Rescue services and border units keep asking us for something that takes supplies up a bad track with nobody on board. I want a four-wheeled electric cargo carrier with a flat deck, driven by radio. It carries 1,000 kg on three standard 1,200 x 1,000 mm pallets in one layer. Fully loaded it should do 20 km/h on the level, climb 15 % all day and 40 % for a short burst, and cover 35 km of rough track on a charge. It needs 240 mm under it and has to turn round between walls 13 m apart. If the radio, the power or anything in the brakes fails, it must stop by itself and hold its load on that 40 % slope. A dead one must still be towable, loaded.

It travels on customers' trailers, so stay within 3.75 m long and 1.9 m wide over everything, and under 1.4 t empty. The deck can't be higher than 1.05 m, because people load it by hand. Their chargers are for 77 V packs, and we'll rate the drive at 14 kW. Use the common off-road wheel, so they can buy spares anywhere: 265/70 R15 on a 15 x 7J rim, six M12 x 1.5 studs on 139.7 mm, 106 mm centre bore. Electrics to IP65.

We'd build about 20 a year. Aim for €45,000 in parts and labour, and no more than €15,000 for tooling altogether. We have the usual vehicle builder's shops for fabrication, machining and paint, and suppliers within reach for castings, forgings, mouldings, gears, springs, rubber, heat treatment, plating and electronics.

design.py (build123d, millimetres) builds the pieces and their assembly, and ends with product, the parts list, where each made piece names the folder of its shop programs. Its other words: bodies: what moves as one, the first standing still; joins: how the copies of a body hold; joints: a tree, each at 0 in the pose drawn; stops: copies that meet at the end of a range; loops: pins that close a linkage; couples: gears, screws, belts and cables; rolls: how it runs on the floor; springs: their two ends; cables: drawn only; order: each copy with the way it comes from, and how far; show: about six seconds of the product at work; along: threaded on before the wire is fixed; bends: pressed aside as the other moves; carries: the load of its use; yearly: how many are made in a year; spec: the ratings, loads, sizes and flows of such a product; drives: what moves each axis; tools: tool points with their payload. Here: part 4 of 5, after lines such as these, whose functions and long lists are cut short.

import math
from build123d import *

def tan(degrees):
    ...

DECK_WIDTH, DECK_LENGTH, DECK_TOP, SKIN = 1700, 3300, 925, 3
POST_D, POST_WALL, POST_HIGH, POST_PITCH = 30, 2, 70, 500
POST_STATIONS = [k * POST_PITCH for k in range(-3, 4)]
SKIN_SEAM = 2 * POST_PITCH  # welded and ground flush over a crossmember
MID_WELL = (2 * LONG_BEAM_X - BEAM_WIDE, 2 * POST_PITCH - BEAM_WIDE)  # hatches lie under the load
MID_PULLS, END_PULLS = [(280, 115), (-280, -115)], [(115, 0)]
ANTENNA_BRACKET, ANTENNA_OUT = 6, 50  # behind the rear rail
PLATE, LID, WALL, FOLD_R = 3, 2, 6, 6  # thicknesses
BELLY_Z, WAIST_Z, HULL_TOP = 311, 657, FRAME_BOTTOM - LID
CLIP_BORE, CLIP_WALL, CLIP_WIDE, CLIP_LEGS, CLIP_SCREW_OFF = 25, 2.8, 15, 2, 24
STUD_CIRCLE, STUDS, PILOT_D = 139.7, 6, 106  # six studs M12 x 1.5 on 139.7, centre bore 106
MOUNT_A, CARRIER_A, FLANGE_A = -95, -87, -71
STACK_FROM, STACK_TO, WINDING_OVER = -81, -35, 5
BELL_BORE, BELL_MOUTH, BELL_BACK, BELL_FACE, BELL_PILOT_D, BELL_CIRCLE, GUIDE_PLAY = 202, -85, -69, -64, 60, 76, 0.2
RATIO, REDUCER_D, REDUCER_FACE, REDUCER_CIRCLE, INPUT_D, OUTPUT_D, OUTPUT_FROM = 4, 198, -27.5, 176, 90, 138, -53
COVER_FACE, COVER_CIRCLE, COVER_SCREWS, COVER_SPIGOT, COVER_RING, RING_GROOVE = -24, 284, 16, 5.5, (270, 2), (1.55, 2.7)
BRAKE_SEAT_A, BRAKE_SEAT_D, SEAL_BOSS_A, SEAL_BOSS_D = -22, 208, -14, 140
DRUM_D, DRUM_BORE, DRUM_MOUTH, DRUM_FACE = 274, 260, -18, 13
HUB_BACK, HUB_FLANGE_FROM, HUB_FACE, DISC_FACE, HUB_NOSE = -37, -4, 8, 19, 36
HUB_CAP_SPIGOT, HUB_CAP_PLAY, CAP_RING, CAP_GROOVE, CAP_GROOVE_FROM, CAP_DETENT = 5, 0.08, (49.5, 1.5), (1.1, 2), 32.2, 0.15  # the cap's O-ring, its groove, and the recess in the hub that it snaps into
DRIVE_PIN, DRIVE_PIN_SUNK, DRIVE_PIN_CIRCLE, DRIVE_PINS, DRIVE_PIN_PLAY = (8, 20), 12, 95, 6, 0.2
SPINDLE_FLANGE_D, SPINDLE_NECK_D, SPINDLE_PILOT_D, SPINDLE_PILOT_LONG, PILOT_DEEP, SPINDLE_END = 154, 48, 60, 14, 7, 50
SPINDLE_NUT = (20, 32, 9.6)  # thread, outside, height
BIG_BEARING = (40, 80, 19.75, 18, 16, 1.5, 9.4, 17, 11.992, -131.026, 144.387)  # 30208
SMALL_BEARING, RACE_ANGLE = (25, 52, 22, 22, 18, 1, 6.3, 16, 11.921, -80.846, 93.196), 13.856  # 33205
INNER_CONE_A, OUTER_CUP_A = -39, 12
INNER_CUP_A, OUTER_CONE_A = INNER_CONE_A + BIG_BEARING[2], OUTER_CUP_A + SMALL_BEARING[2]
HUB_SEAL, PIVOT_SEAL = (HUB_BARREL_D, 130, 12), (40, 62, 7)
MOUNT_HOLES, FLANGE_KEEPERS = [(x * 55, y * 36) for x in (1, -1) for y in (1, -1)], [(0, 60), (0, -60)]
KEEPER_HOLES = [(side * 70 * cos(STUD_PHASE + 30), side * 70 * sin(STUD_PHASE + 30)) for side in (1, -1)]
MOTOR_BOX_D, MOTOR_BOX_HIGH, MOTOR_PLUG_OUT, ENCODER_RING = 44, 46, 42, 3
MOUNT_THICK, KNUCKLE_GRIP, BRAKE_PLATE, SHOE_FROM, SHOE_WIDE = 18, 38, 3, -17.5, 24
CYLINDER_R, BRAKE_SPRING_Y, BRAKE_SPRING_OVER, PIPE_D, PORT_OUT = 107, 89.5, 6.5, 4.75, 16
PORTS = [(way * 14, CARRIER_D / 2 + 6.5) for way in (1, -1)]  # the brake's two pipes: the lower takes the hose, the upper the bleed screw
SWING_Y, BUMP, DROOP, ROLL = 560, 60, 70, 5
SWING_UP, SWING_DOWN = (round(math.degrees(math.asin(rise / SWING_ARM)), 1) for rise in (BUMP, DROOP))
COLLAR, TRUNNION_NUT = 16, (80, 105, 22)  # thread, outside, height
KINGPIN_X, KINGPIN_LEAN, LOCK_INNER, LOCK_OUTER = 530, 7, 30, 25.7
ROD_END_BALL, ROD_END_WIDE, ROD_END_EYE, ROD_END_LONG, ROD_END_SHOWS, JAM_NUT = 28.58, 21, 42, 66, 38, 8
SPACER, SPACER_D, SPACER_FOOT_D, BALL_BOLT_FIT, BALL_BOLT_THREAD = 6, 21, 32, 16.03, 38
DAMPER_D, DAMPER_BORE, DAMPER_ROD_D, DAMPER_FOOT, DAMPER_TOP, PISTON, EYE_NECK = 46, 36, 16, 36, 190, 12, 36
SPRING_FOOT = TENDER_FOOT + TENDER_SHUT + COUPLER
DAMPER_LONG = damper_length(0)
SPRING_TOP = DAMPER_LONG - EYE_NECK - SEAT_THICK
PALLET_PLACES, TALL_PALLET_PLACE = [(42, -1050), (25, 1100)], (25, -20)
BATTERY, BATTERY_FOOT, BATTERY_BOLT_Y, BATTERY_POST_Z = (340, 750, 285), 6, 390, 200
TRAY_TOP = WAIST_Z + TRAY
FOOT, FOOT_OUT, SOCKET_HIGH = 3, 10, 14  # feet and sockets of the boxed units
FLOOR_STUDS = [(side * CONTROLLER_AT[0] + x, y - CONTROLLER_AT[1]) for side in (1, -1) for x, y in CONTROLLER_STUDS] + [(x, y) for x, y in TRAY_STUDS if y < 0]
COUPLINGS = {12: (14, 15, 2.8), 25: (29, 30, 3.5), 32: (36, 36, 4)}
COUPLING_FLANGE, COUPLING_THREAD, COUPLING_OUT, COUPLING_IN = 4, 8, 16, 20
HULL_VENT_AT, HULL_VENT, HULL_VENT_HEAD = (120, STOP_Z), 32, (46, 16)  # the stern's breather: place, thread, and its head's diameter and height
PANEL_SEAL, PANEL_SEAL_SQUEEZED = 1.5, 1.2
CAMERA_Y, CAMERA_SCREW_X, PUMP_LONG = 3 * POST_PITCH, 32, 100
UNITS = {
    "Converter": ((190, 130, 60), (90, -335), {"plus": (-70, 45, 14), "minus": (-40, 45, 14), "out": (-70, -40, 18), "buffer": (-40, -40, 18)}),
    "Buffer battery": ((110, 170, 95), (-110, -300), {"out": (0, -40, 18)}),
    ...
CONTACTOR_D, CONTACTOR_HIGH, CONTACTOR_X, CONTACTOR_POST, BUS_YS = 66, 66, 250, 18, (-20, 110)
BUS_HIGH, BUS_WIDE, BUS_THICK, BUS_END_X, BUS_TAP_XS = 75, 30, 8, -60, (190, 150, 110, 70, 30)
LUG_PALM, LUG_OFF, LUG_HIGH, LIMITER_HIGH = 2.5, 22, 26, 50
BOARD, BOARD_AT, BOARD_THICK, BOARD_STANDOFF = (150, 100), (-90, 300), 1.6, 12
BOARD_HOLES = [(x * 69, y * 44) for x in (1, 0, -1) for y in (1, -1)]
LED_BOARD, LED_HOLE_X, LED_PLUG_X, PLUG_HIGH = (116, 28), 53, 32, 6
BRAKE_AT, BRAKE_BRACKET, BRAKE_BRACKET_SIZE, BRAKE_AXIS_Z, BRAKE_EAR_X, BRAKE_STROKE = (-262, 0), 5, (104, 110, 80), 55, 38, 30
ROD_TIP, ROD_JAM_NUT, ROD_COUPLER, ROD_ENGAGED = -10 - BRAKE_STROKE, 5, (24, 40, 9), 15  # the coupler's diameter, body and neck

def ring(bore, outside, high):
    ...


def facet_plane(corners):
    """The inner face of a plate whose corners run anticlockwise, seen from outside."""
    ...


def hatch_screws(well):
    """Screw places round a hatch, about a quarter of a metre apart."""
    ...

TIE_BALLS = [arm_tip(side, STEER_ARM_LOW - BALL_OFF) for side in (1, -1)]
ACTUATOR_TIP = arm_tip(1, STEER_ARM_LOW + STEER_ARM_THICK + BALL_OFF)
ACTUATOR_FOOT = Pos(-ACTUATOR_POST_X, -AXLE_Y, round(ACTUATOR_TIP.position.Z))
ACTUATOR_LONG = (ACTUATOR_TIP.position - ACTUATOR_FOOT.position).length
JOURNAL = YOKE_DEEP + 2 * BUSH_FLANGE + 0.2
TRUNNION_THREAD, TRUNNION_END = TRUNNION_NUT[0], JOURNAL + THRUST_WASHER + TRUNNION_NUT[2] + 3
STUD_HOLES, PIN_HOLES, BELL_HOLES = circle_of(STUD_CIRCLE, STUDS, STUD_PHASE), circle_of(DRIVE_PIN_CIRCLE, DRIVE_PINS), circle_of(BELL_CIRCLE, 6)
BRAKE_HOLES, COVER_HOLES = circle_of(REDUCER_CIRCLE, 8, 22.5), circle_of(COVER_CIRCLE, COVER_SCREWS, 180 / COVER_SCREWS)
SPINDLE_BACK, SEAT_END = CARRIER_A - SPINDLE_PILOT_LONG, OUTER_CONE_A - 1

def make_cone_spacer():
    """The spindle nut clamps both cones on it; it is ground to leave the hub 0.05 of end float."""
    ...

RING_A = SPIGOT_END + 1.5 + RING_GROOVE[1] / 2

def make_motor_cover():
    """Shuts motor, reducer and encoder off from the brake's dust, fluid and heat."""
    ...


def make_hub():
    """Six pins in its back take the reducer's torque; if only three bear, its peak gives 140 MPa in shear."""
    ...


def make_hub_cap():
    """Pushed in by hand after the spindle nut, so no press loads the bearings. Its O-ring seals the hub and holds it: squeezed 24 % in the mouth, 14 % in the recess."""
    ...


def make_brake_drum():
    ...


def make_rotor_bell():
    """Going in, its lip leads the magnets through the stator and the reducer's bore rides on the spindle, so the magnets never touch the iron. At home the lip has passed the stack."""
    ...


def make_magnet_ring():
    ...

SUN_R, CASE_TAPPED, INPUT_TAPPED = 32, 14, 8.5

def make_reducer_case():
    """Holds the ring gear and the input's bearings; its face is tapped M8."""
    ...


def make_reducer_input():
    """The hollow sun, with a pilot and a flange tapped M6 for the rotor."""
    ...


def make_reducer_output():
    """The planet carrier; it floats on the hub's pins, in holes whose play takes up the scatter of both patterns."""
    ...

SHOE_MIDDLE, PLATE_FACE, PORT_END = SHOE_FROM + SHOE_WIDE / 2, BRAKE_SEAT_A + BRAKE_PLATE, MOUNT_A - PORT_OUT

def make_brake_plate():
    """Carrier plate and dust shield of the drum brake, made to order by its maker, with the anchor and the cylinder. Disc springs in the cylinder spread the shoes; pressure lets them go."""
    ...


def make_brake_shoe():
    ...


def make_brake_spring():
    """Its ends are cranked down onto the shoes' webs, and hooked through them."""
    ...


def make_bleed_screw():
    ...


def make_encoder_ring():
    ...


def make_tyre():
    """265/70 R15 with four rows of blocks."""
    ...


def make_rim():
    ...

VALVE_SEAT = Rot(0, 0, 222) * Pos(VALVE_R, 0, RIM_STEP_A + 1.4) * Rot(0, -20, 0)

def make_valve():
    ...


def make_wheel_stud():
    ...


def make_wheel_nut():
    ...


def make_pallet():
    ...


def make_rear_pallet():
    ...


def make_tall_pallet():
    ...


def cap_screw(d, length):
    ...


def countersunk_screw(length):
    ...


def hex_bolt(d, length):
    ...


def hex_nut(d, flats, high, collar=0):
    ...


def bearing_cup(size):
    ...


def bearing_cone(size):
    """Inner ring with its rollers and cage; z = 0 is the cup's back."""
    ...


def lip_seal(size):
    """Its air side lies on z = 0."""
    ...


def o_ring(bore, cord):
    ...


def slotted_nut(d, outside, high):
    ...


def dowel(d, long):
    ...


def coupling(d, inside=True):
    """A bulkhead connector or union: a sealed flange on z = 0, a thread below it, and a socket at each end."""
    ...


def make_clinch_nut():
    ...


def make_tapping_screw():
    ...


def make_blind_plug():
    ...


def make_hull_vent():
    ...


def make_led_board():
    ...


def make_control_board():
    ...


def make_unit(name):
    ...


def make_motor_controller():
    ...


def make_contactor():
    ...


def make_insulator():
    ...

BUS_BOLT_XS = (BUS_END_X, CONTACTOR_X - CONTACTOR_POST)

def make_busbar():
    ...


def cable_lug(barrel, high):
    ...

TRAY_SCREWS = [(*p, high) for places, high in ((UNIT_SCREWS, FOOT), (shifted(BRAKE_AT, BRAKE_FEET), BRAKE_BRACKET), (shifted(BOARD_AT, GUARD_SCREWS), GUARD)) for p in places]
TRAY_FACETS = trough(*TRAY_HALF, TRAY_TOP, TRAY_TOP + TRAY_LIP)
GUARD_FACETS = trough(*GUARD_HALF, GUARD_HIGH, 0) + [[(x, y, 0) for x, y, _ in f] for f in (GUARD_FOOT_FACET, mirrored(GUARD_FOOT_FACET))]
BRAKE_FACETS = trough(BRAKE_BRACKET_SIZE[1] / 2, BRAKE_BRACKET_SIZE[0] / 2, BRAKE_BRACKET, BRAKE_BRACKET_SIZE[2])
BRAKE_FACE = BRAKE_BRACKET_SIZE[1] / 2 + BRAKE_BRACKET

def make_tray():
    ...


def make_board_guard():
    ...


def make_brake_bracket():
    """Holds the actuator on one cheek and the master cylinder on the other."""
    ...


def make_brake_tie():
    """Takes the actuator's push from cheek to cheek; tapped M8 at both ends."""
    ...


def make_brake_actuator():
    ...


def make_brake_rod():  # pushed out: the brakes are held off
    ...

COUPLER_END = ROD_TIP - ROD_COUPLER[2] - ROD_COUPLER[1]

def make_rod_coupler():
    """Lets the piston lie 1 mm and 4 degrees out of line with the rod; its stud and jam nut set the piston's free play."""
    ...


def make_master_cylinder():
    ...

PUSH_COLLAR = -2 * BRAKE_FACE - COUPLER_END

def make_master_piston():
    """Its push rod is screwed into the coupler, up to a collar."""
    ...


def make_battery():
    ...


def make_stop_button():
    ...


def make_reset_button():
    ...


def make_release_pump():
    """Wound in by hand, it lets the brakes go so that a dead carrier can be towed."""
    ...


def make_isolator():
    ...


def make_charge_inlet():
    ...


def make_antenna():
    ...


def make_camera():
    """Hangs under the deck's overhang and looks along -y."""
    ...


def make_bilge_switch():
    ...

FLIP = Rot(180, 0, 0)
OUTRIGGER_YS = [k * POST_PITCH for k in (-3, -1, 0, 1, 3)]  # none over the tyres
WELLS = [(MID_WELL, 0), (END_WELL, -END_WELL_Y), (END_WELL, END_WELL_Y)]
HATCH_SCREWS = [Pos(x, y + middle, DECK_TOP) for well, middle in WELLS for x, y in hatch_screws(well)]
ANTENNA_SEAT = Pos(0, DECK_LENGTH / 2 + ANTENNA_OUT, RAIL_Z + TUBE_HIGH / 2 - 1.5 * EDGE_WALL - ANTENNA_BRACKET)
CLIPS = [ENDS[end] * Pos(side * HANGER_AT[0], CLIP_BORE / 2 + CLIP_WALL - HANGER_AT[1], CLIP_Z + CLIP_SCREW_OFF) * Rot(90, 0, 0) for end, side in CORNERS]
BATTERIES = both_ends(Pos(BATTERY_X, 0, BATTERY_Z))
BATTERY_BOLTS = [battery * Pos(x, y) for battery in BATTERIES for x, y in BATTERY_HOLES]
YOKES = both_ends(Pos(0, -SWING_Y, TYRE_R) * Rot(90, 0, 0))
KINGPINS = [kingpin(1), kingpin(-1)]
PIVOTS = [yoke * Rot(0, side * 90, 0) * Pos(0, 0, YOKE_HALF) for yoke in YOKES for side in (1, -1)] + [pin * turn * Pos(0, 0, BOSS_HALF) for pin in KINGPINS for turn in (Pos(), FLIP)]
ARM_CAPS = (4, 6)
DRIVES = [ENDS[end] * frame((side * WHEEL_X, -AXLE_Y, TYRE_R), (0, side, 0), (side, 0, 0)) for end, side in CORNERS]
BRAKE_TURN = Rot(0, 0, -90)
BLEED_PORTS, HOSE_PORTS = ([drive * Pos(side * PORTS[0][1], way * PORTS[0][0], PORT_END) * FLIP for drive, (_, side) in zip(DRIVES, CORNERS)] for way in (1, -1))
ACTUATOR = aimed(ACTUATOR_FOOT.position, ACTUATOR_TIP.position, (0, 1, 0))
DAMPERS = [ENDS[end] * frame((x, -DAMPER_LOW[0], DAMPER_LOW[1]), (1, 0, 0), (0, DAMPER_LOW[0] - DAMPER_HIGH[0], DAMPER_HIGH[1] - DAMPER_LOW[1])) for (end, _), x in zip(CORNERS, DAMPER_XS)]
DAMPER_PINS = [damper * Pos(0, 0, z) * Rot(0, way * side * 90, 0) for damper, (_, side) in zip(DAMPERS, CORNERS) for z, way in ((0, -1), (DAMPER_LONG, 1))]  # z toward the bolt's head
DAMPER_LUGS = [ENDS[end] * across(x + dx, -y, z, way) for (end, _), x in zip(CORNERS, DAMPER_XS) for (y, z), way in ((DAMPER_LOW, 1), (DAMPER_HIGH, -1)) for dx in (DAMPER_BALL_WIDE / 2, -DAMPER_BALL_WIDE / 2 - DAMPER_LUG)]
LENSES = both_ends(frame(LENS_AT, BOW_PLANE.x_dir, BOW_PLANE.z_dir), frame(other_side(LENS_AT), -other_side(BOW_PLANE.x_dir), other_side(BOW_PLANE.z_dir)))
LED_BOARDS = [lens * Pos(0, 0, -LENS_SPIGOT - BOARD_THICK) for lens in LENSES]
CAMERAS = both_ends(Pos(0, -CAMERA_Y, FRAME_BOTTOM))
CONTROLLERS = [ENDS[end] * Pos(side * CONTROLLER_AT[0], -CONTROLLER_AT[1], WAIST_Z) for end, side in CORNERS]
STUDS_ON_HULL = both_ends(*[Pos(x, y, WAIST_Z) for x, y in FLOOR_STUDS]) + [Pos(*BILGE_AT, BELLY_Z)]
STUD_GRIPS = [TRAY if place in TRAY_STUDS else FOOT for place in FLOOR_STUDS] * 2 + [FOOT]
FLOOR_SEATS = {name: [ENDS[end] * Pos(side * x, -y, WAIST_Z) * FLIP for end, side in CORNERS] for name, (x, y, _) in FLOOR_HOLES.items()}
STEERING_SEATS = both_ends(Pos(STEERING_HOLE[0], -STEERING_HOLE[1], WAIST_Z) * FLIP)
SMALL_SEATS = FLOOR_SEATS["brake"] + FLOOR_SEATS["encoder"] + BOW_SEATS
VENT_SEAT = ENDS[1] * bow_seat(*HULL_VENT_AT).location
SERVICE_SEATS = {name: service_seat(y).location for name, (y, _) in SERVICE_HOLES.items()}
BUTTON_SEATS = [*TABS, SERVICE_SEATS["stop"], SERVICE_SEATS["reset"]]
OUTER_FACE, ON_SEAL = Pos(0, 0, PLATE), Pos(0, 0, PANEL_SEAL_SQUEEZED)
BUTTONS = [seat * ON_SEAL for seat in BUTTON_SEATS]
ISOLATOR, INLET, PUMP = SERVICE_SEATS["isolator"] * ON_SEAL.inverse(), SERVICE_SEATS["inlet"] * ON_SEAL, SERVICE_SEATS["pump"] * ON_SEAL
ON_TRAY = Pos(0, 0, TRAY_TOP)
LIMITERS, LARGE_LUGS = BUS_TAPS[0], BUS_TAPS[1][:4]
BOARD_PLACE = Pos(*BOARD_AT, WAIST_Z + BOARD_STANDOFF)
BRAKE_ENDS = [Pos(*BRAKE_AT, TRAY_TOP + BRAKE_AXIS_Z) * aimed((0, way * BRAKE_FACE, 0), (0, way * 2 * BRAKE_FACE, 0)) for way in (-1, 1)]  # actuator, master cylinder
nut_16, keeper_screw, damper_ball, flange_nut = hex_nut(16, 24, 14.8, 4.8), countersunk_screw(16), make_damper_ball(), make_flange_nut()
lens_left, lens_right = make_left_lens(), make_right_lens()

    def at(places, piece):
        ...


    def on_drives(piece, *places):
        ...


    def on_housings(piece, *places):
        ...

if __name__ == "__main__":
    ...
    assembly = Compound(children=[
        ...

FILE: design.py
        *at([drive * Pos(x, y, MOUNT_A - MOUNT_THICK) * FLIP for drive in DRIVES[2:] for x, y in MOUNT_HOLES], cap_screw(12, 40)),  # Spindle screw
        *on_housings(make_rotor_bell()),  # Rotor bell
        *on_housings(make_magnet_ring(), Pos(0, 0, STACK_FROM)),  # Magnet ring
        *on_housings(make_encoder_ring(), Pos(0, 0, BELL_BACK - ENCODER_RING)),  # Encoder ring
        *on_housings(countersunk_screw(12), *[Pos(x, y, BELL_BACK) * FLIP for x, y in BELL_HOLES]),  # Bell screw
        *on_housings(make_reducer_case()),  # Reducer case
        *on_housings(make_reducer_input()),  # Reducer input
        *on_drives(make_reducer_output()),  # Reducer output
        *on_housings(make_motor_cover()),  # Motor cover
        *on_housings(o_ring(*COVER_RING), Pos(0, 0, RING_A)),  # Cover ring
        *on_housings(cap_screw(5, 16), *[Pos(x, y, COVER_FACE) for x, y in COVER_HOLES]),  # Cover screw
        *on_housings(lip_seal(HUB_SEAL), Pos(0, 0, SEAL_BOSS_A) * FLIP),  # Hub seal
        *on_housings(make_brake_plate(), BRAKE_TURN),  # Brake plate
        *on_housings(make_brake_shoe(), BRAKE_TURN, BRAKE_TURN * Pos(0, 0, 2 * SHOE_MIDDLE) * Rot(0, 180, 0)),  # Brake shoe
        *on_housings(make_brake_spring(), *[BRAKE_TURN * Pos(0, way * BRAKE_SPRING_Y, SHOE_MIDDLE + BRAKE_SPRING_OVER) for way in (1, -1)]),  # Shoe spring
        *on_housings(cap_screw(8, 20), *[Pos(x, y, PLATE_FACE) for x, y in BRAKE_HOLES]),  # Brake screw
        *at(BLEED_PORTS, make_bleed_screw()),  # Bleed screw
        *on_drives(make_hub()),  # Hub
        *on_drives(dowel(*DRIVE_PIN), *[Pos(x, y, HUB_BACK + DRIVE_PIN_SUNK) * FLIP for x, y in PIN_HOLES]),  # Drive pin
        *on_drives(bearing_cup(BIG_BEARING), Pos(0, 0, INNER_CUP_A) * FLIP),  # Inner cup
        *on_drives(bearing_cone(BIG_BEARING), Pos(0, 0, INNER_CUP_A) * FLIP),  # Inner cone
        *on_drives(make_cone_spacer()),  # Cone spacer
        *on_drives(bearing_cup(SMALL_BEARING), Pos(0, 0, OUTER_CUP_A)),  # Outer cup
        *on_drives(bearing_cone(SMALL_BEARING), Pos(0, 0, OUTER_CUP_A)),  # Outer cone
        *on_drives(ring(21, 37, 3), Pos(0, 0, OUTER_CONE_A)),  # Spindle washer
        *on_drives(slotted_nut(*SPINDLE_NUT), Pos(0, 0, OUTER_CONE_A + 3)),  # Spindle nut
        *on_drives(make_hub_cap()),  # Hub cap
        *on_drives(o_ring(*CAP_RING), Pos(0, 0, CAP_GROOVE_FROM + CAP_GROOVE[1] / 2)),  # Cap ring
        *on_drives(make_wheel_stud(), *[Pos(x, y) for x, y in STUD_HOLES]),  # Wheel stud
        *on_drives(make_brake_drum()),  # Brake drum
        *on_drives(keeper_screw, *[Pos(x, y, DRUM_FACE) for x, y in KEEPER_HOLES]),  # Keeper screw
        *on_drives(make_rim()),  # Rim
        *on_drives(make_tyre(), Rot(0, 0, -90)),  # Tyre
        *on_drives(make_valve(), VALVE_SEAT),  # Valve
        *on_drives(make_wheel_nut(), *[Pos(x, y, DISC_FACE) for x, y in STUD_HOLES]),  # Wheel nut
        LENSES[0] * lens_left,  # Left lens-1
        LENSES[1] * lens_right,  # Right lens-1
        LENSES[2] * lens_left,  # Right tail lens-1
        LENSES[3] * lens_right,  # Left tail lens-1
        *at(LED_BOARDS, make_led_board()),  # LED board
        *at([board * Pos(x, 0) * FLIP for board in LED_BOARDS for x in (-LED_HOLE_X, LED_HOLE_X)], make_tapping_screw()),  # Lamp screw
        *at(CAMERAS, make_camera()),  # Camera
        *at([camera * Pos(x, 0, -FOOT) * FLIP for camera in CAMERAS for x in (-CAMERA_SCREW_X, CAMERA_SCREW_X)], cap_screw(4, 8)),  # Camera screw
        *at([seat * OUTER_FACE for seat in FLOOR_SEATS["phases"]], coupling(32)),  # Phase connector
        *at([seat * FLIP for seat in [*FLOOR_SEATS["phases"], VENT_SEAT]], hex_nut(32, *COUPLINGS[32][1:])),  # Large gland nut
        *at([seat * OUTER_FACE for seat in SMALL_SEATS[:4]], coupling(12)),  # Brake union
        *at([seat * OUTER_FACE for seat in SMALL_SEATS[4:]], coupling(12)),  # Signal connector
        VENT_SEAT * OUTER_FACE * make_hull_vent(),  # Vent-1
        *at([seat * FLIP for seat in SMALL_SEATS], hex_nut(12, *COUPLINGS[12][1:])),  # Small gland nut
        STEERING_SEATS[0] * OUTER_FACE * coupling(25),  # Steering connector-1
        STEERING_SEATS[1] * OUTER_FACE * make_blind_plug(),  # Blind plug-1
        *at([seat * FLIP for seat in STEERING_SEATS], hex_nut(25, *COUPLINGS[25][1:])),  # Middle gland nut
        ANTENNA_SEAT * Pos(0, 0, ANTENNA_BRACKET) * make_antenna(),  # Antenna-1
        ANTENNA_SEAT * FLIP * hex_nut(16, 19, 2.8),  # Antenna nut-1
        *at(BUTTONS[:-1], make_stop_button()),  # Stop button
        BUTTONS[-1] * make_reset_button(),  # Reset button-1
        *at([seat * OUTER_FACE for seat in BUTTON_SEATS], ring(22, 29.5, PANEL_SEAL)),  # Button seal
        *at([seat * FLIP for seat in BUTTON_SEATS], hex_nut(22, 27, 4)),  # Button nut
        ISOLATOR * make_isolator(),  # Isolator-1
        INLET * make_charge_inlet(),  # Charge inlet-1
        PUMP * make_release_pump(),  # Release pump-1
        *at([SERVICE_SEATS["isolator"] * FLIP, SERVICE_SEATS["inlet"] * OUTER_FACE, SERVICE_SEATS["pump"] * OUTER_FACE], ring(40, 58, PANEL_SEAL)),  # Panel seal
        *at([SERVICE_SEATS["isolator"] * OUTER_FACE, SERVICE_SEATS["inlet"] * FLIP, SERVICE_SEATS["pump"] * FLIP], hex_nut(40, 46, 5)),  # Panel nut
        STUDS_ON_HULL[-1] * make_bilge_switch(),  # Bilge switch-1
        *at(BATTERIES, make_battery()),  # Battery
        *at([bolt * Pos(0, 0, BATTERY_FOOT) for bolt in BATTERY_BOLTS], cap_screw(10, 20)),  # Battery screw
        *at(CONTROLLERS, make_motor_controller()),  # Motor controller
        *at([stud * Pos(0, 0, grip) for stud, grip in zip(STUDS_ON_HULL, STUD_GRIPS)], flange_nut),  # Flange nut
        facet_plane(TRAY_FACETS[0]).location * make_tray(),  # Tray-1
        *at([Pos(x, y, WAIST_Z) * FLIP for x, y, _ in TRAY_SCREWS], make_clinch_nut()),  # Clinch nut
        *at([Pos(x, y, TRAY_TOP + high) for x, y, high in TRAY_SCREWS], cap_screw(5, 12)),  # Tray screw
        ON_TRAY * Pos(UNITS["Converter"][1]) * make_unit("Converter"),  # Converter-1
        ON_TRAY * Pos(UNITS["Buffer battery"][1]) * make_unit("Buffer battery"),  # Buffer battery-1
        ON_TRAY * Pos(UNITS["Distribution box"][1]) * make_unit("Distribution box"),  # Distribution box-1
        ON_TRAY * Pos(UNITS["Fuse holder"][1]) * make_unit("Fuse holder"),  # Fuse holder-1
        ON_TRAY * Pos(UNITS["Precharge unit"][1]) * make_unit("Precharge unit"),  # Precharge unit-1
        ON_TRAY * Pos(UNITS["Charge relay"][1]) * make_unit("Charge relay"),  # Charge relay-1
        ON_TRAY * Pos(UNITS["Steering relay"][1]) * make_unit("Steering relay"),  # Steering relay-1
        ON_TRAY * Pos(UNITS["Safety relay"][1]) * make_unit("Safety relay"),  # Safety relay-1
        ON_TRAY * Pos(UNITS["Radio receiver"][1]) * make_unit("Radio receiver"),  # Radio receiver-1
        ON_TRAY * Pos(UNITS["Navigation unit"][1]) * make_unit("Navigation unit"),  # Navigation unit-1
        *at([ON_TRAY * Pos(CONTACTOR_X, y) for y in BUS_YS], make_contactor()),  # Contactor
        *at([ON_TRAY * Pos(BUS_END_X, y) for y in BUS_YS], make_insulator()),  # Insulator
        *at([ON_TRAY * Pos(0, y, BUS_HIGH) for y in BUS_YS], make_busbar()),  # Busbar
        *at(LIMITERS[:4], cable_lug(20, LIMITER_HIGH)),  # Large limiter
        LIMITERS[4] * cable_lug(12, LIMITER_HIGH),  # Small limiter-1
        *at(LARGE_LUGS, cable_lug(13, LUG_HIGH)),  # Large lug
        *at([ON_TRAY * Pos(x, y, BUS_HIGH + BUS_THICK) for y in BUS_YS for x in BUS_BOLT_XS], hex_bolt(8, 20)),  # Bus bolt
        *at([lug * Pos(0, 0, LUG_PALM) for lug in LIMITERS + LARGE_LUGS], hex_bolt(8, 12)),  # Lug bolt
        *at([BOARD_PLACE * Pos(x, y, -BOARD_STANDOFF) for x, y in BOARD_HOLES], ring(3, 4.2, BOARD_STANDOFF)),  # Standoff
        BOARD_PLACE * make_control_board(),  # Control board-1
        *at([BOARD_PLACE * Pos(x, y, BOARD_THICK) for x, y in BOARD_HOLES], cap_screw(3, 8)),  # Board screw
        ON_TRAY * Pos(BOARD_AT) * facet_plane(GUARD_FACETS[0]).location * make_board_guard(),  # Board guard-1
        ON_TRAY * Pos(BRAKE_AT) * Rot(0, 0, 90) * facet_plane(BRAKE_FACETS[0]).location * make_brake_bracket(),  # Brake bracket-1
        *at([BRAKE_ENDS[0] * Pos(x, 0, -BRAKE_FACE) for x in (-BRAKE_EAR_X, BRAKE_EAR_X)], make_brake_tie()),  # Brake tie
        BRAKE_ENDS[0] * make_brake_actuator(),  # Brake actuator-1
        BRAKE_ENDS[0] * make_brake_rod(),  # Brake rod-1
        BRAKE_ENDS[0] * make_rod_coupler(),  # Rod coupler-1
        BRAKE_ENDS[0] * Pos(0, 0, ROD_TIP) * FLIP * hex_nut(10, 16, ROD_JAM_NUT),  # Coupler nut-1
        BRAKE_ENDS[1] * make_master_cylinder(),  # Master cylinder-1
        BRAKE_ENDS[1] * make_master_piston(),  # Master piston-1
        *at([end * Pos(x, 0, 8) for end in BRAKE_ENDS for x in (-BRAKE_EAR_X, BRAKE_EAR_X)], cap_screw(8, 25)),  # Ear screw
        Pos(*PALLET_PLACES[0], DECK_TOP) * make_pallet(),  # Pallet-1
        Pos(*PALLET_PLACES[1], DECK_TOP) * make_rear_pallet(),  # Rear pallet-1
        Pos(*TALL_PALLET_PLACE, DECK_TOP) * make_tall_pallet(),  # Tall pallet-1
    ])


# ---- The product
OLIVE, BLACK, ZINC = "#5a5e48 paint", "black paint", "zinc steel"
S355, S235 = "structural steel S355", "mild steel S235"


def made(material, finish, *names):
    return {name: {"folder": name.lower().replace(" ", "_"), "material": material, "finish": finish} for name in names}


def bought(name, material, finish, grams, *threads):
    return {"bought": name, "material": material, "finish": finish, "grams": grams, **({"threads": list(threads)} if threads else {})}


def thread(male, d, pitch, start, end, x=0, y=0):
    return {"male": male, "d": d, "pitch": pitch, "from": [x, y, start], "to": [x, y, end]}


def lock_nut(d, flats, high):
    return bought(f"hex lock nut M{d}x1.5, {flats} across flats, {high} high", "brass", "nickel-plated", round(0.0085 * (0.866 * flats ** 2 - 0.785 * d ** 2) * high, 1), thread(False, d, 1.5, 0, high))


def bulkhead(name, d):
    return bought(f"{name}, for a bulkhead, M{d}x1.5 with sealed flange, IP68", "brass", "nickel-plated", round(0.15 * d * d), thread(True, d, 1.5, 0, -COUPLING_THREAD))


def ball_bolt(length):
    return bought(f"hexagon bolt M16 x {length} with plain shank, ISO 4014, class 10.9", "steel", ZINC, round(40 + 1.55 * length), thread(True, 16, 2, -length, BALL_BOLT_THREAD - length))


def bearing_pair(cup, cone, name, grams):
    return {piece: bought(f"taper roller bearing {name}", "bearing steel 100Cr6", "ground steel", g) for piece, g in zip((cup, cone), grams)}


MOTOR = "frameless inner-rotor torque motor 274 x 56, 77 V 3.5 kW, 120 N m rated, 260 N m peak, with thermistor"
REDUCER = "flat planetary reducer 198 x 36, ratio 4, hollow sun on its own bearings, greased and sealed, 500 N m rated, 1200 N m peak"
DRUM_BRAKE = "spring-applied, hydraulically released drum brake 260 x 24 on its plate, 900 N m"
DAMPER = "coil-over damper, stroke 128, with spherical eye"
DAMPER_EYE = "spherical damper eye, bore 16, female M12"
ROD_END = "rod end M16, male, right-hand, bore 16, 23.2 kN"
STEERING = "ball screw linear actuator 24 V 900 W, 8000 N rated, 12000 N peak, holds 20 kN, 80 mm/s, stroke 200, IP67, with brake, absolute sensor and CAN driver"
BRAKING = "linear actuator 24 V 200 W, 2500 N, 60 mm/s, stroke 30, with CAN driver"
MASTER = "master cylinder 15.9 mm with reservoir, pressure sensor, shuttle valve and a 24 V dump valve that opens without current"
FLANGE_NUT = bought("serrated flange nut M6, class 8, zinc plated, DIN 6923", "steel", ZINC, 4, thread(False, 6, 1, 0, 6))
VENT = bought("membrane breather plug M12x1.5, IP68", "pa6", "black plastic", 3, thread(True, 12, 1.5, 0, -8))

pieces = {
    **made(S355, OLIVE, "Belly", "Tub facet", "Tub wall", "Floor", "Service side", "Sponson side", "Sponson end", "Nose side", "Chin", "Keel", "Lower bow", "Front cheek", "Side cheek", "Lamp band", "Flare", "Wing",
           "Bow", "Stern", "Lid", "Bulkhead", "Nose bulkhead", "Swing lug", "Lug bridge", "Battery rail", "Drain boss", "Side tube", "End tube", "Corner tube", "Long beam", "Crossmember", "Camera crossmember", "Header",
           "Outrigger", "Tow eye", "Middle skin", "Front skin", "Post", "Middle ledge", "End ledge", "Front beam", "Rear beam", "Spine", "Axle arm", "Stop plate", "Trunnion", "Kingpin boss",
           "Axle flange", "Damper lug", "Actuator post", "Yoke", "Knuckle", "Steering arm", "Tie rod", "Hub cap", "Lock stop", "Band strip", "Cheek strip", "Nose strip", "Chine strip", "Stem strip",
           "Arch closer", "Short closer", "Lead hanger", "Button tab", "Antenna bracket"),
    **made("aluminium 5052-H32", OLIVE, "Middle hatch", "End hatch"),
    "Rear skin": {"folder": "front_skin", "material": S355, "finish": OLIVE},
    **made("aluminium 6061-T6", OLIVE, "Hatch rail", "Middle rib", "End rib"),
    **made("foam", "black rubber", "Middle gasket", "End gasket"),  # closed-cell EPDM
    **made("phosphor bronze", "bronze", "Roll bush"),
    **made("alloy steel 42CrMo4", "blackened steel", "Spindle", "Thrust washer", "Stop pin", "Ball spacer"),
    **made("alloy steel 42CrMo4", OLIVE, "Pivot cap"),
    **made("stainless steel 304", "stainless steel", "Shim"),
    **made("steel C45", OLIVE, "Hub"),
    **made("steel C45", "steel", "Cone spacer"),
    **made("aluminium A356", OLIVE, "Stator carrier"),
    **made("cast iron", OLIVE, "Brake drum"),
    **made("aluminium 6061-T6", "aluminium", "Rotor bell"),
    **made("aluminium 6061-T6", "black anodised aluminium", "Spring seat", "Motor cover"),
    **made("spring steel", BLACK, "Coil spring"),
    **made("acrylic", "#cfc6b8 plastic", "Left lens", "Right lens"),
    "Right tail lens": {"folder": "left_lens", "material": "acrylic", "finish": "#a8201a plastic"},
    "Left tail lens": {"folder": "right_lens", "material": "acrylic", "finish": "#a8201a plastic"},
    **made("FR4", "green", "LED board", "Control board"),
    **made("aluminium 5052-H32", "aluminium", "Tray", "Board guard"),
    **made("copper", "tin", "Busbar"),
    **made(S235, ZINC, "Brake bracket", "Brake tie"),
    **made(S355, OLIVE, "Lead tab"),
    # Screws on the axles and wheel drives are of class 10.9; they, and those in the hull, go in with thread-locker unless a lock nut or a plastic piece takes them
    **{name: {"bought": size} for name, size in {
        "Hatch screw": "ISO10642 M6x25", "Keeper screw": "ISO10642 M6x16", "Carrier screw": "ISO10642 M6x16", "Bell screw": "ISO10642 M6x12", "Cap screw": "ISO4762 M12x25", "Arm screw": "ISO4762 M12x45",
        "Spindle screw": "ISO4762 M12x40", "Knuckle screw": "ISO4762 M12x60", "Brake screw": "ISO4762 M8x20", "Cover screw": "ISO4762 M5x16", "Clip screw": "ISO4762 M6x16", "Ear screw": "ISO4762 M8x25",
        "Head screw": "ISO4762 M3x8", "Board screw": "ISO4762 M3x8", "Tray screw": "ISO4762 M5x12", "Camera screw": "ISO4762 M4x8", "Battery screw": "ISO4762 M10x20", "Damper bolt": "ISO4017 M16x70",
        "Bus bolt": "ISO4017 M8x20", "Lug bolt": "ISO4017 M8x12", "Arm nut": "ISO7040 M16", "Damper nut": "ISO7040 M16", "Jam nut": "ISO4035 M16", "Coupler nut": "ISO4035 M10",
        "Spindle washer": "ISO7089 M20", "Cover ring": "ORING 270x2", "Pin ring": "ORING 26.5x2", "Cap ring": "ORING 49.5x1.5",
        "Clinch nut": "CLINCH M5", "Clinch stud": "STUD M6x16", "Standoff": "STANDOFF M3x12", "Lamp screw": "TAPPING 2.9x9.5"}.items()},
    "Long arm bolt": ball_bolt(120), "Short arm bolt": ball_bolt(90), "Post bolt": ball_bolt(80),
    "Arm dowel": bought("hardened dowel pin 12 x 40, ISO 8734", "bearing steel 100Cr6", "ground steel", 35),
    "Drive pin": bought("hardened dowel pin 8 x 20, ISO 8734", "bearing steel 100Cr6", "ground steel", 8),
    "Hatch pull": bought("flush pull handle 110 x 70, closed cup, to weld in", "aluminium 5052-H32", OLIVE, 180),
    "Lead clip": bought(f"rubber-lined P-clip {CLIP_BORE} x {CLIP_WIDE}, DIN 3016", "steel", "black rubber", 19),
    "Rivet nut": bought("closed-end blind rivet nut M6, flat head with seal, sheet 3-5.5, steel", "steel", ZINC, 7, thread(False, 6, 1, -7.5, -20)),
    "Grease nipple": bought("grease nipple M8x1, DIN 71412 A, straight", ZINC, ZINC, 4.4, thread(True, 8, 1, -5.5, 0)),
    "Weld nut": bought("hexagon weld nut DIN 929 M10", S235, "steel", 10, thread(False, 10, 1.5, 0, 8)),
    "Weld stud": bought("weld stud M6 x 16, ISO 13918 PT, steel 4.8, copper plated", S235, "copper plated steel", 3, thread(True, 6, 1, 2, 16)),
    "Flange nut": FLANGE_NUT, "Clip nut": FLANGE_NUT,
    "Drain plug": bought("screw plug DIN908 M20x1.5 with captive seal", S235, ZINC, 42, thread(True, 20, 1.5, 0, -14)),
    "Trunnion nut": bought("self-locking slotted nut GUK M80x2", "steel", ZINC, 560, thread(False, TRUNNION_THREAD, 2, 0, TRUNNION_NUT[2])),
    "Spindle nut": bought("self-locking slotted nut GUK M20x1", "steel", ZINC, 32, thread(False, SPINDLE_NUT[0], 1, 0, SPINDLE_NUT[2])),
    **bearing_pair("Pivot cup", "Pivot cone", "32206, 30 x 62 x 21.25", (90, 195)),
    **bearing_pair("Outer cup", "Outer cone", "33205, 25 x 52 x 22", (75, 145)),
    **bearing_pair("Inner cup", "Inner cone", "30208, 40 x 80 x 19.75", (139, 281)),
    "Pivot seal": bought("rotary shaft seal 40 x 62 x 7, type AS, nbr", "rubber", "black rubber", 24),
    "Hub seal": bought("rotary shaft seal 110 x 130 x 12, type AS, fkm", "rubber", "black rubber", 95),
    "Rod end": bought(ROD_END, "steel", ZINC, 132, thread(True, 16, 2, -ROD_END_LONG, -26)),
    "Rod end ball": bought(ROD_END, "bearing steel", "chrome", 53),
    "Steering actuator": bought(STEERING, "aluminium", BLACK, 7800, thread(False, 16, 2, ROD_END_SHOWS, 70)),
    "Steering rod": bought(STEERING, "stainless steel", "chrome", 1500, thread(False, 16, 2, ACTUATOR_LONG - ROD_END_SHOWS, ACTUATOR_LONG - 70)),
    "Damper tube": bought(DAMPER, "steel", BLACK, 1500),
    "Damper rod": bought(DAMPER, "steel", "chrome", 480, thread(True, 12, 1.75, DAMPER_LONG - 21, SPRING_TOP)),
    "Lower ball": bought(DAMPER, "bearing steel", "chrome", 60),
    "Damper eye": bought(DAMPER_EYE, "steel", ZINC, 130, thread(False, 12, 1.75, -EYE_NECK, 17 - EYE_NECK)),
    "Upper ball": bought(DAMPER_EYE, "bearing steel", "chrome", 60),
    "Helper spring": bought("polyurethane spring 50 x 118, 90 Shore A, 200 N/mm", "rubber", "black rubber", 250),
    "Tender spring": bought("flat-wire tender spring for a 74 seat, 90 free, 14 shut, 4 N/mm", "spring steel", BLACK, 300),
    "Spring coupler": bought("coil-over spring coupler, bore 46.5", "acetal", "black plastic", 90),
    "Stator": bought(MOTOR, "electrical steel and copper", "copper", 7300),
    "Magnet ring": bought(MOTOR, "neodymium magnets on steel", "nickel-plated", 1700),
    "Reducer case": bought(REDUCER, "steel", "blackened steel", 3600, *[thread(False, 8, 1.25, REDUCER_FACE, REDUCER_FACE - CASE_TAPPED, x, y) for x, y in BRAKE_HOLES]),
    "Reducer input": bought(REDUCER, "steel", "ground steel", 450, *[thread(False, 6, 1, BELL_FACE, BELL_FACE + INPUT_TAPPED, x, y) for x, y in BELL_HOLES]),
    "Reducer output": bought(REDUCER, "steel", "ground steel", 1300),

    "Brake plate": bought(DRUM_BRAKE, "steel", ZINC, 1400, *[thread(False, 10, 1, PORT_END, PORT_END + 11, x, y) for x, y in PORTS]),
    "Brake shoe": bought(DRUM_BRAKE, "steel with lining", "dark grey paint", 320),
    "Shoe spring": bought(DRUM_BRAKE, "spring steel", "red paint", 12),
    "Bleed screw": bought("bleed screw M10x1", "steel", ZINC, 10, thread(True, 10, 1, 0, -10)),
    "Encoder ring": bought("magnetic encoder ring 162 x 202 x 3", "steel", "dark grey paint", 210),
    "Read head": bought("absolute magnetic read head 5 V", "pa6", "blue plastic", 12),
    "Wheel stud": bought("knurled wheel stud M12x1.5 x 50", "steel", OLIVE, 52, thread(True, 12, 1.5, DISC_FACE + 16, DRUM_FACE)),
    "Wheel nut": bought("flanged wheel nut M12x1.5", "steel", OLIVE, 24, thread(False, 12, 1.5, 0, 13)),
    "Rim": bought("steel wheel 15 x 7J, 6 x 139.7, centre bore 106", "steel", OLIVE, 12500),
    "Tyre": bought("tubeless off-road tyre 265/70 R15", "rubber", "#202226 rubber", 21000),
    "Valve": bought("snap-in tyre valve TR413", "rubber", "black rubber", 10),
    "Motor socket": bought("angled swivel motor socket M25x1.5, three poles 200 A peak and two for a thermistor, IP68", "zinc", "nickel-plated", 210, thread(True, 25, 1.5, 0, -8)),
    "Encoder socket": bulkhead("sensor socket, 8 poles", 12), "Signal connector": bulkhead("signal connector, 8 poles", 12), "Brake union": bulkhead("brake hose union", 12),
    "Phase connector": bulkhead("motor connector, three poles 200 A peak and two for a thermistor", 32), "Steering connector": bulkhead("hybrid connector 24 V 50 A and CAN", 25),
    "Large gland nut": lock_nut(32, *COUPLINGS[32][1:]), "Middle gland nut": lock_nut(25, *COUPLINGS[25][1:]), "Small gland nut": lock_nut(12, *COUPLINGS[12][1:]),
    "Antenna nut": lock_nut(16, 19, 2.8), "Panel nut": lock_nut(40, 46, 5), "Motor vent": VENT,
    "Vent": bought("membrane breather plug M32x1.5, 16 l/min at 12 mbar, IP68", "pa6", "black plastic", 25, thread(True, HULL_VENT, 1.5, 0, -COUPLING_THREAD)),
    "Blind plug": bought("blind plug M25x1.5, IP68", "brass", "nickel-plated", 40, thread(True, 25, 1.5, 0, -COUPLING_THREAD)),
    "Antenna": bought("radio and satellite puck antenna, M16 stud, IP67", "asa", "black plastic", 220, thread(True, 16, 1.5, 0, -16)),
    "Camera": bought("vehicle camera 24 V (9 to 36 V) 2 W, IP69K", "aluminium", BLACK, 150),
    "Stop button": bought("emergency stop button 22 mm, 2 NC, 24 V 6 A, twist release, sealed body with plug, IP67", "pa6", "red plastic", 45, thread(True, 22, 1.5, PLATE, -12)),
    "Reset button": bought("push button 22 mm, 1 NO, 24 V 6 A, IP67", "pa6", "blue plastic", 30, thread(True, 22, 1.5, PLATE, -12)),
    "Release pump": bought("hand screw pump 8 cm3, 130 bar, for a panel", "stainless steel", "stainless steel", 620, thread(True, 40, 1.5, PLATE, -14)),
    "Button nut": lock_nut(22, 27, 4),
    "Button seal": bought("flat sealing ring 22 x 29.5 x 1.5, epdm", "rubber", "black rubber", 1),
    "Panel seal": bought("flat sealing ring 40 x 58 x 1.5, epdm", "rubber", "black rubber", 3),
    "Isolator": bought("battery isolator switch 120 V 500 A with a second pole for 24 V 60 A, IP67", "pa6", "red plastic", 520, thread(True, 40, 1.5, 0, 14)),
    "Charge inlet": bought("charge inlet 100 V 50 A with pilot contact and cap, IP67", "pa6", "black plastic", 130, thread(True, 40, 1.5, PLATE, -14)),
    "Bilge switch": bought("bilge float switch 24 V", "pp", "white plastic", 40),
    "Battery": bought("lithium iron phosphate battery 76.8 V 130 Ah, 300 A peak, with protection board, fuse and thermistors", "aluminium", "dark blue paint", 92000),
    "Motor controller": bought("motor controller 48 to 96 V, 200 A peak, CAN, IP67", "aluminium", "aluminium", 2600),
    "Converter": bought("isolated DC-DC charger 77 V to 27.6 V 1500 W, with a buffer terminal for lithium iron phosphate that charges at 5 A", "aluminium", "aluminium", 2400),
    "Buffer battery": bought("lithium iron phosphate battery 25.6 V 10 Ah with protection board and thermistor", "abs", "black plastic", 2700),
    "Distribution box": bought("fused distribution box 24 V 60 A with CAN junction and terminator", "pa6", "black plastic", 450),
    "Fuse holder": bought("fuse holder 125 V with a main fuse of 400 A and branch fuses of 63, 30 and 2 A", "pbt", "black plastic", 520),
    "Precharge unit": bought("precharge relay 24 V with resistor 100 ohm 50 W, and a contact that closes when the bus has 95 % of the battery's volts", "aluminium", "gold anodised aluminium", 160),
    "Charge relay": bought("two-pole charge contactor 125 V 80 A, coil 24 V, with pilot input and interlock contact", "pa6", "black plastic", 380),
    "Steering relay": bought("DC contactor 24 V 100 A, coil 24 V", "pa6", "black plastic", 190),
    "Safety relay": bought("two-channel safety relay 24 V with monitored reset and four outputs", "pa6", "yellow plastic", 380),
    "Radio receiver": bought("radio control and video link 24 V 10 W with stop output and 24 V camera feeds", "aluminium", "dark grey paint", 330),
    "Navigation unit": bought("satellite and inertial navigation unit 24 V 2 W", "aluminium", "red paint", 140),
    "Contactor": bought("sealed DC contactor 500 A, coil 24 V", "pa6", "black plastic", 430, thread(False, 8, 1.25, BUS_HIGH, BUS_HIGH - 14, -CONTACTOR_POST)),
    "Insulator": bought("busbar insulator 75 mm, M8", "polyester", "red plastic", 110, thread(False, 8, 1.25, BUS_HIGH, BUS_HIGH - 14)),
    "Large lug": bought("angled crimp lug 35 mm2, M8", "copper", "tin", 22),
    "Large limiter": bought("cable limiter (a fuse in the lug) 125 A 125 V for 35 mm2, M8", "copper", "tin", 70),
    "Small limiter": bought("cable limiter (a fuse in the lug) 10 A 125 V for 6 mm2, M8", "copper", "tin", 25),
    "Brake actuator": bought(BRAKING, "aluminium", BLACK, 1900),
    "Brake rod": bought(BRAKING, "stainless steel", "chrome", 260, thread(False, 10, 1.5, ROD_TIP, ROD_TIP + 20)),
    "Rod coupler": bought("self-aligning rod coupler M10", "steel", ZINC, 110, thread(True, 10, 1.5, ROD_TIP + ROD_ENGAGED, ROD_TIP - ROD_COUPLER[2]), thread(False, 10, 1.5, COUPLER_END, COUPLER_END + ROD_ENGAGED + 2)),
    "Master cylinder": bought(MASTER, "aluminium", "aluminium", 950),
    "Master piston": bought(MASTER, "steel", ZINC, 140, thread(True, 10, 1.5, PUSH_COLLAR - ROD_ENGAGED, PUSH_COLLAR)),
    "Pallet": {**bought("block pallet 1200 x 1000, six boards", "pine", "pine", 24000), "prop": True},
    "Rear pallet": {**bought("block pallet 1200 x 1000", "pine", "pine", 25000), "prop": True},
    "Tall pallet": {**bought("block pallet 1200 x 1000, tall blocks", "pine", "pine", 26000), "prop": True},
}
for name, threads in {"Spindle": [thread(True, SPINDLE_NUT[0], 1, SPINDLE_END, SEAT_END)], "Trunnion": [thread(True, TRUNNION_THREAD, 2, TRUNNION_END, JOURNAL)]}.items():
    pieces[name]["threads"] = threads

UP, DOWN = (0, 0, 1), (0, 0, -1)
END_NAMES, CORNER_NAMES = ["front", "rear"], ["front left", "front right", "rear right", "rear left"]
BEAMS, BOWS, SIDES, END_SKINS = ["Front beam-1", "Rear beam-1"], ["Bow-1", "Stern-1"], ["Service side-1", "Sponson side-1"], ["Front skin-1", "Rear skin-1"]
LENS_NAMES, WHEEL_CARRIERS = ["Left lens-1", "Right lens-1", "Right tail lens-1", "Left tail lens-1"], ["left knuckle", "right knuckle", "rear axle", "rear axle"]
PALLETS = ["Pallet-1", "Rear pallet-1", "Tall pallet-1"]
SIDE_OF = [0, 1, 1, 0]  # left or right, for each corner


def one(name, k=0):
    return f"{name}-{k + 1}"


def several(name, k, count):
    """The k-th set of so many copies."""
    return [one(name, k * count + i) for i in range(count)]


def sets(k, counts):
    return [copy for name, count in counts.items() for copy in several(name, k, count)]


def spot(place, z=0):
    return [round(v, 4) for v in (place * Pos(0, 0, z)).position]


def axis(place, sign=1):
    return [round(sign * v, 6) for v in place.z_axis.direction]


def cap_screws(k):
    return several("Arm screw", ARM_CAPS.index(k), 4) if k in ARM_CAPS else several("Cap screw", k - sum(arm < k for arm in ARM_CAPS), 4)


# ---- What moves as one
DRIVE_FIXED = {"Stator carrier": 1, "Stator": 1, "Motor socket": 1, "Encoder socket": 1, "Motor vent": 1, "Read head": 1, "Head screw": 2, "Spindle": 1, "Carrier screw": 2, "Reducer case": 1, "Motor cover": 1,
               "Cover ring": 1, "Cover screw": COVER_SCREWS, "Hub seal": 1, "Brake plate": 1, "Brake shoe": 2, "Shoe spring": 2, "Brake screw": len(BRAKE_HOLES), "Bleed screw": 1,
               "Inner cone": 1, "Cone spacer": 1, "Outer cone": 1, "Spindle washer": 1, "Spindle nut": 1}
DRIVE_ROTOR = {"Rotor bell": 1, "Magnet ring": 1, "Encoder ring": 1, "Reducer input": 1, "Bell screw": len(BELL_HOLES)}
DRIVE_TURNING = {"Hub": 1, "Drive pin": DRIVE_PINS, "Reducer output": 1, "Inner cup": 1, "Outer cup": 1, "Hub cap": 1, "Cap ring": 1, "Wheel stud": STUDS, "Brake drum": 1, "Keeper screw": 2,
                 "Rim": 1, "Tyre": 1, "Valve": 1, "Wheel nut": STUDS}
MOUNT_SCREWS = [several(name, k, len(MOUNT_HOLES)) for name in ("Knuckle screw", "Spindle screw") for k in range(2)]
BALL_STACKS = [["Long arm bolt-1", "Rod end ball-1", "Rod end ball-3", *several("Ball spacer", 0, 2), *several("Ball spacer", 2, 2)], ["Short arm bolt-1", "Rod end ball-2", *several("Ball spacer", 1, 2)]]
bodies = {"hull": ["Belly-1"]}
for e, end in enumerate(END_NAMES):
    bodies[f"{end} yoke"] = sets(e, {"Yoke": 1, "Roll bush": 2, "Stop pin": 2, "Grease nipple": 1, "Pivot cup": 2, "Pivot seal": 2})
    bodies[f"{end} axle"] = [BEAMS[e], *sets(e, {"Spine": 1, "Axle arm": 2, "Stop plate": 1, "Trunnion": 1, "Thrust washer": 1, "Trunnion nut": 1, "Lower ball": 2})]
bodies["front axle"] += [*sets(0, {"Kingpin boss": 2, "Lock stop": 2}), *sets(1, {"Pivot cup": 4, "Pivot seal": 4}), "Actuator post-1", "Rod end ball-4", *several("Ball spacer", 3, 2), "Post bolt-1"]
bodies["rear axle"] += several("Axle flange", 0, 2)
for k, knuckle in enumerate(WHEEL_CARRIERS[:2]):
    bodies[knuckle] = [*sets(k, {"Knuckle": 1, "Arm dowel": 2, "Steering arm": 1, "Arm nut": 1}), *sets(k + 2, {"Pivot cone": 2, "Shim": 2, "Pivot cap": 2, "Pin ring": 2}), *cap_screws(2 * k + 4), *cap_screws(2 * k + 5), *BALL_STACKS[k]]
    bodies[knuckle] += [one("Lead tab", k), *sets(len(CLIPS) + k, {"Lead clip": 1, "Clip screw": 1, "Clip nut": 1})]
for k, corner in enumerate(CORNER_NAMES):
    bodies[f"{END_NAMES[k // 2]} axle"] += sets(2 * k, {"Damper lug": 2, "Damper bolt": 1, "Damper nut": 1})
    bodies[WHEEL_CARRIERS[k]] += sets(k, DRIVE_FIXED) + MOUNT_SCREWS[k]
    bodies[f"{corner} rotor"] = sets(k, DRIVE_ROTOR)
    bodies[f"{corner} wheel"] = sets(k, DRIVE_TURNING)
    bodies[f"{corner} damper"] = sets(k, {"Damper tube": 1, "Tender spring": 1, "Spring coupler": 1, "Coil spring": 1})
    bodies[f"{corner} damper rod"] = sets(k, {"Damper rod": 1, "Helper spring": 1, "Spring seat": 1, "Damper eye": 1})
bodies["tie rod"] = ["Tie rod-1", *sets(0, {"Rod end": 2, "Jam nut": 2})]
bodies["steering actuator"] = ["Steering actuator-1", "Rod end-4", "Jam nut-4"]
bodies["steering rod"] = ["Steering rod-1", "Rod end-3", "Jam nut-3"]
bodies["brake rod"] = ["Brake rod-1", "Coupler nut-1", "Rod coupler-1", "Master piston-1"]

# ---- Joins
joins = []


def join(how, copy, *others):
    joins.extend([copy, other, how] for other in others)


for k in range(4):
    e, side = k // 2, SIDE_OF[k]
    floor, lid, crossmembers = one("Floor", e), one("Lid", e), several("Crossmember", e, 2)
    join("weld", one("Tub facet", k), "Belly-1", one("Tub wall", e), floor)
    join("weld", one("Swing lug", k), one("Tub wall", e), floor, one("Lug bridge", e))
    join("weld", one("Battery rail", k), "Belly-1", *several("Tub wall", 0, 2), *several("Weld nut", k, 2))
    join("weld", SIDES[side], floor, lid, one("Bulkhead", e), one("Sponson end", k))
    join("weld", one("Sponson end", k), floor, lid, one("Nose side", k))
    join("weld", one("Nose side", k), floor, lid, one("Chin", e), one("Bulkhead", e), one("Nose bulkhead", e), one("Side cheek", k), one("Wing", k))
    join("weld", one("Front cheek", k), one("Side cheek", k), one("Lower bow", e), one("Lamp band", k))
    join("weld", one("Lamp band", k), one("Lower bow", e), BOWS[e])
    join("weld", one("Flare", k), one("Side cheek", k), one("Wing", k), BOWS[e])
    join("weld", one("Wing", k), BOWS[e], lid)
    join("weld", one("Long beam", side), lid, one("End tube", e), *crossmembers, one("Camera crossmember", e), one("Tow eye", k))
    join("weld", one("Header", k), *crossmembers, lid, one("End ledge", e))
    join("weld", one("Corner tube", k), one("Side tube", side), one("End tube", e), END_SKINS[e])
    join("weld", one("Corner tube", k + 4), one("Side tube", side + 2), one("End tube", e + 2))
    join("weld", one("Side tube", side), END_SKINS[e])
    for lug, place in zip(several("Damper lug", 2 * k + 1, 2), DAMPER_LUGS[4 * k + 2:]):
        join("weld", lug, one("Long beam", side) if abs(place.position.X) > MID_WELL[0] / 2 else crossmembers[1])
    join("weld", one("Arch closer", k), lid, one("Long beam", side), one("Side tube", side), "Middle skin-1")
    join("weld", one("Short closer", k), lid, one("Long beam", side), one("Header", k), "Middle skin-1")
    join("weld", lid, one("Side tube", side))
    join("weld", floor, one("Lead hanger", k))
    for strip, facet in (("Band strip", "Lamp band"), ("Cheek strip", "Side cheek"), ("Nose strip", "Nose side")):
        join("weld", one(strip, k), one(facet, k))
    join("weld", BEAMS[e], one("Axle arm", k), *several("Damper lug", 2 * k, 2), one(("Kingpin boss", "Axle flange")[e], k % 2))
    join("weld", one("Spine", e), one("Axle arm", k))
    join("press", one("Yoke", e), *sets(k, {"Roll bush": 1, "Stop pin": 1, "Pivot cup": 1, "Pivot seal": 1}))
    join("press", one("Kingpin boss", e), *sets(k + 4, {"Pivot cup": 1, "Pivot seal": 1}))
    join("press", one("Hub", k), *sets(k, {"Inner cup": 1, "Outer cup": 1, "Wheel stud": STUDS, "Drive pin": DRIVE_PINS}))
    join("press", one("Cap ring", k), one("Hub cap", k), one("Hub", k))
    join("press", one("Motor cover", k), one("Hub seal", k))
    join("press", one("Knuckle", e), one("Arm dowel", k))
    join("press", one("Rim", k), one("Tyre", k), one("Valve", k))  # the beads are held by the air, and the valve snaps in
    join("glue", one("Stator carrier", k), one("Stator", k))
    join("glue", one("Rotor bell", k), one("Magnet ring", k), one("Encoder ring", k))
    join("glue", one("Lamp band", k), LENS_NAMES[k])
for e in range(2):
    join("weld", "Belly-1", one("Tub wall", e), one("Floor", e), one("Drain boss", e), one("Chine strip", e))
    join("weld", one("Lower bow", e), one("Stem strip", e))
    join("weld", one("Steering arm", e), one("Lead tab", e))
    join("weld", one("Floor", e), one("Tub wall", e), one("Chin", e), one("Bulkhead", e), one("Nose bulkhead", e))
    join("weld", one("Tub wall", e), one("Lug bridge", e))
    join("weld", one("Keel", e), one("Chin", e), one("Lower bow", e))
    join("weld", *several("Lamp band", e, 2))
    join("weld", one("Lid", e), BOWS[e], one("Bulkhead", e), one("Nose bulkhead", e), *several("Crossmember", e, 2), one("Camera crossmember", e))
    join("weld", one("End ledge", e), *several("Crossmember", e, 2))
    join("weld", "Middle ledge-1", one("Long beam", e), one("Crossmember", 2 * e))
    join("weld", "Middle skin-1", one("Side tube", e), one("Long beam", e), *sets(e, {"Crossmember": 2, "Header": 2}), END_SKINS[e])
    join("weld", END_SKINS[e], one("End tube", e), one("Crossmember", 2 * e + 1), one("Camera crossmember", e))
    for outrigger, y in zip(several("Outrigger", e, len(OUTRIGGER_YS)), OUTRIGGER_YS):
        join("weld", outrigger, one("Long beam", e), one("Side tube", e), "Middle skin-1" if abs(y) < SKIN_SEAM else END_SKINS[(y > 0) != e], *[one("Lid", (y > 0) != e)] * (abs(y) <= POST_PITCH))
    *side_posts, end_post = several("Post", e, len(POST_STATIONS) + 1)
    join("weld", end_post, one("End tube", e), one("End tube", e + 2))
    for post in side_posts:
        join("weld", post, one("Side tube", e), one("Side tube", e + 2))
    join("press", one("Floor", e), *several("Clinch stud", e, len(FLOOR_STUDS)))
    join("weld", one("Spine", e), BEAMS[e], one("Stop plate", e), one("Trunnion", e))
    join("weld", one("Kingpin boss", e), one("Lock stop", e))
    join("weld", one("Hatch rail", e), "Middle hatch-1", *several("Middle rib", 0, 3))
    join("weld", one("End hatch", e), one("End rib", e), one("Hatch pull", len(MID_PULLS) + e))
    join("weld", one("Stop plate", e), one("Trunnion", e))
    join("glue", one("End ledge", e), one("End gasket", e))
    join("rests", PALLETS[e], END_SKINS[e], "Middle skin-1")
for k in range(len(PIVOTS)):
    join("press", one("Pin ring", k), one("Pivot cap", k), one("Pivot cone", k))
join("weld", "Floor-1", "Floor-2")
join("weld", "Lid-1", "Lid-2")
join("weld", "Belly-1", "Weld stud-1")
join("weld", "Front beam-1", "Actuator post-1")
join("weld", "Middle hatch-1", *sets(0, {"Middle rib": 3, "Hatch pull": len(MID_PULLS)}))
join("weld", "End tube-1", "Button tab-1")
join("weld", "Side tube-2", "Button tab-2")
join("weld", "End tube-2", "Button tab-3")
join("weld", "End tube-4", "Antenna bracket-1")
rivet_nuts = iter(several("Rivet nut", 0, len(HATCH_SCREWS)))
for ledge, (well, _) in zip(["Middle ledge-1", *several("End ledge", 0, 2)], WELLS):
    join("crimp", ledge, *[next(rivet_nuts) for _ in hatch_screws(well)])
join("glue", "Middle ledge-1", "Middle gasket-1")
join("press", "Tray-1", *several("Clinch nut", 0, len(TRAY_SCREWS)), *several("Standoff", 0, len(BOARD_HOLES)))
join("rests", PALLETS[2], "Middle skin-1")

# ---- Joints
joints, loops, couples, stops, springs = [], [], [], [], []


def joint(name, kind, on, moves, place, way=None, **more):
    joints.append({"name": name, "type": kind, "on": on, "moves": moves, "at": spot(place), "axis": way or axis(place), **more})


def ball_loop(first, second, place):
    loops.append({"type": "ball", "between": [first, second], "at": spot(place), "axis": axis(place)})


for e, end in enumerate(END_NAMES):
    joint(f"{end} swing", "hinge", "hull", f"{end} yoke", YOKES[e], [2 * e - 1, 0, 0], range=[-SWING_DOWN, SWING_UP])
    joint(f"{end} roll", "hinge", f"{end} yoke", f"{end} axle", YOKES[e], range=[-ROLL, ROLL])
    stops += [{"joint": f"{end} swing", "at": at, "between": sets(2 * e, {"Damper rod": 1, "Damper tube": 1})} for at in (-SWING_DOWN, SWING_UP)]
    stops += [{"joint": f"{end} roll", "at": at, "between": [one("Stop pin", 2 * e), one("Stop plate", e)]} for at in (-ROLL, ROLL)]
joint("steering", "hinge", "front axle", "left knuckle", KINGPINS[0], range=[-LOCK_OUTER, LOCK_INNER])
joint("right kingpin", "hinge", "front axle", "right knuckle", KINGPINS[1])
joint("tie rod ball", "ball", "left knuckle", "tie rod", TIE_BALLS[0])
ball_loop("tie rod", "right knuckle", TIE_BALLS[1])
joint("actuator ball", "ball", "front axle", "steering actuator", ACTUATOR_FOOT)
joint("steering stroke", "slide", "steering actuator", "steering rod", ACTUATOR)
ball_loop("steering rod", "left knuckle", ACTUATOR_TIP)
for k, corner in enumerate(CORNER_NAMES):
    damper, rod = f"{corner} damper", f"{corner} damper rod"
    joint(f"{corner} wheel", "hinge", WHEEL_CARRIERS[k], f"{corner} wheel", DRIVES[k], [1, 0, 0])
    joint(f"{corner} rotor", "hinge", WHEEL_CARRIERS[k], f"{corner} rotor", DRIVES[k], [1, 0, 0])
    couples.append({"follows": f"{corner} rotor", "drive": f"{corner} wheel", "ratio": RATIO, "between": sets(k, {"Reducer input": 1, "Reducer output": 1}), "unit": True})
    joint(f"{damper} ball", "ball", f"{END_NAMES[k // 2]} axle", damper, DAMPER_PINS[2 * k])
    joint(f"{damper} stroke", "slide", damper, rod, DAMPERS[k])
    ball_loop(rod, "hull", DAMPER_PINS[2 * k + 1])
    springs.append({"copy": one("Coil spring", k), "from": [damper, spot(DAMPERS[k], SPRING_FOOT)], "to": [rod, spot(DAMPERS[k], SPRING_TOP)]})
joint("brake", "slide", "hull", "brake rod", BRAKE_ENDS[1], range=[-BRAKE_STROKE, 0])
stops += [{"joint": "brake", "at": -BRAKE_STROKE, "between": ["Brake rod-1", "Brake actuator-1"]}, {"joint": "brake", "at": 0, "between": ["Master piston-1", "Master cylinder-1"]}]

# The steering actuator works on an arm of 180 mm, and of 153 mm at full lock.
# Springs in each drum put the brake on and park the carrier; the brake actuator's 2500 N (126 bar) hold them off, so a leak or a dead supply stops it
drives = [{"joint": f"{corner} wheel", "by": sets(k, {"Stator": 1, "Magnet ring": 1}), "rated": 465, "peak": 1000, "speed": 1020, "brake": True} for k, corner in enumerate(CORNER_NAMES)]
drives += [{"joint": "steering", "by": ["Steering actuator-1", "Steering rod-1"], "rated": 1200, "peak": 1800, "speed": 25, "brake": True},
           {"joint": "brake", "by": ["Brake actuator-1", "Brake rod-1"], "rated": 2500, "peak": 2500, "speed": 60}]

# ---- Cables
POWER, PHASES, SIGNAL, HOSE = "orange rubber", "black rubber", "grey rubber", "black rubber"
cables = []


def cable(d, finish, *way):
    """Straight runs joined by bends of 3.3 diameters' radius; a name among the corners is the body that carries those after it."""
    corners, body = [], "hull"
    for item in way:
        if isinstance(item, str):
            body = item
        else:
            corners.append((body, Vector(item)))
    runs = [(b - a).normalized() for (_, a), (_, b) in zip(corners, corners[1:])]
    through = [(*corners[0], runs[0])]
    for (body, corner), before, after in zip(corners[1:], runs, runs[1:]):
        reach = 3.3 * d * tan(before.get_angle(after) / 2)
        through += [(body, corner - before * reach, before), (body, corner + after * reach, after)] if reach > 0.1 else [(body, corner, after)]
    through.append((*corners[-1], runs[-1]))
    cables.append({"d": d, "finish": finish, "through": [[body, [round(v, 1) for v in at], [round(v, 3) for v in run]] for body, at, run in through]})


def rising(terminal, d, level):
    """Out of a terminal along its axis, and up to the level at which the cable runs."""
    start, out = spot(terminal), spot(terminal, 4.5 * d + 8)
    if axis(terminal)[2] > 0.99:
        return [start, (*start[:2], level)]
    return [start, out] + ([(*out[:2], level)] if abs(level - out[2]) > 7 * d else [])


def wire(d, finish, first, second, high, *via):
    """From terminal to terminal, so high above the hull's floor."""
    level = WAIST_Z + high
    cable(d, finish, *rising(first, d, level), *[(x, y, level) for x, y in via], *rising(second, d, level)[::-1])
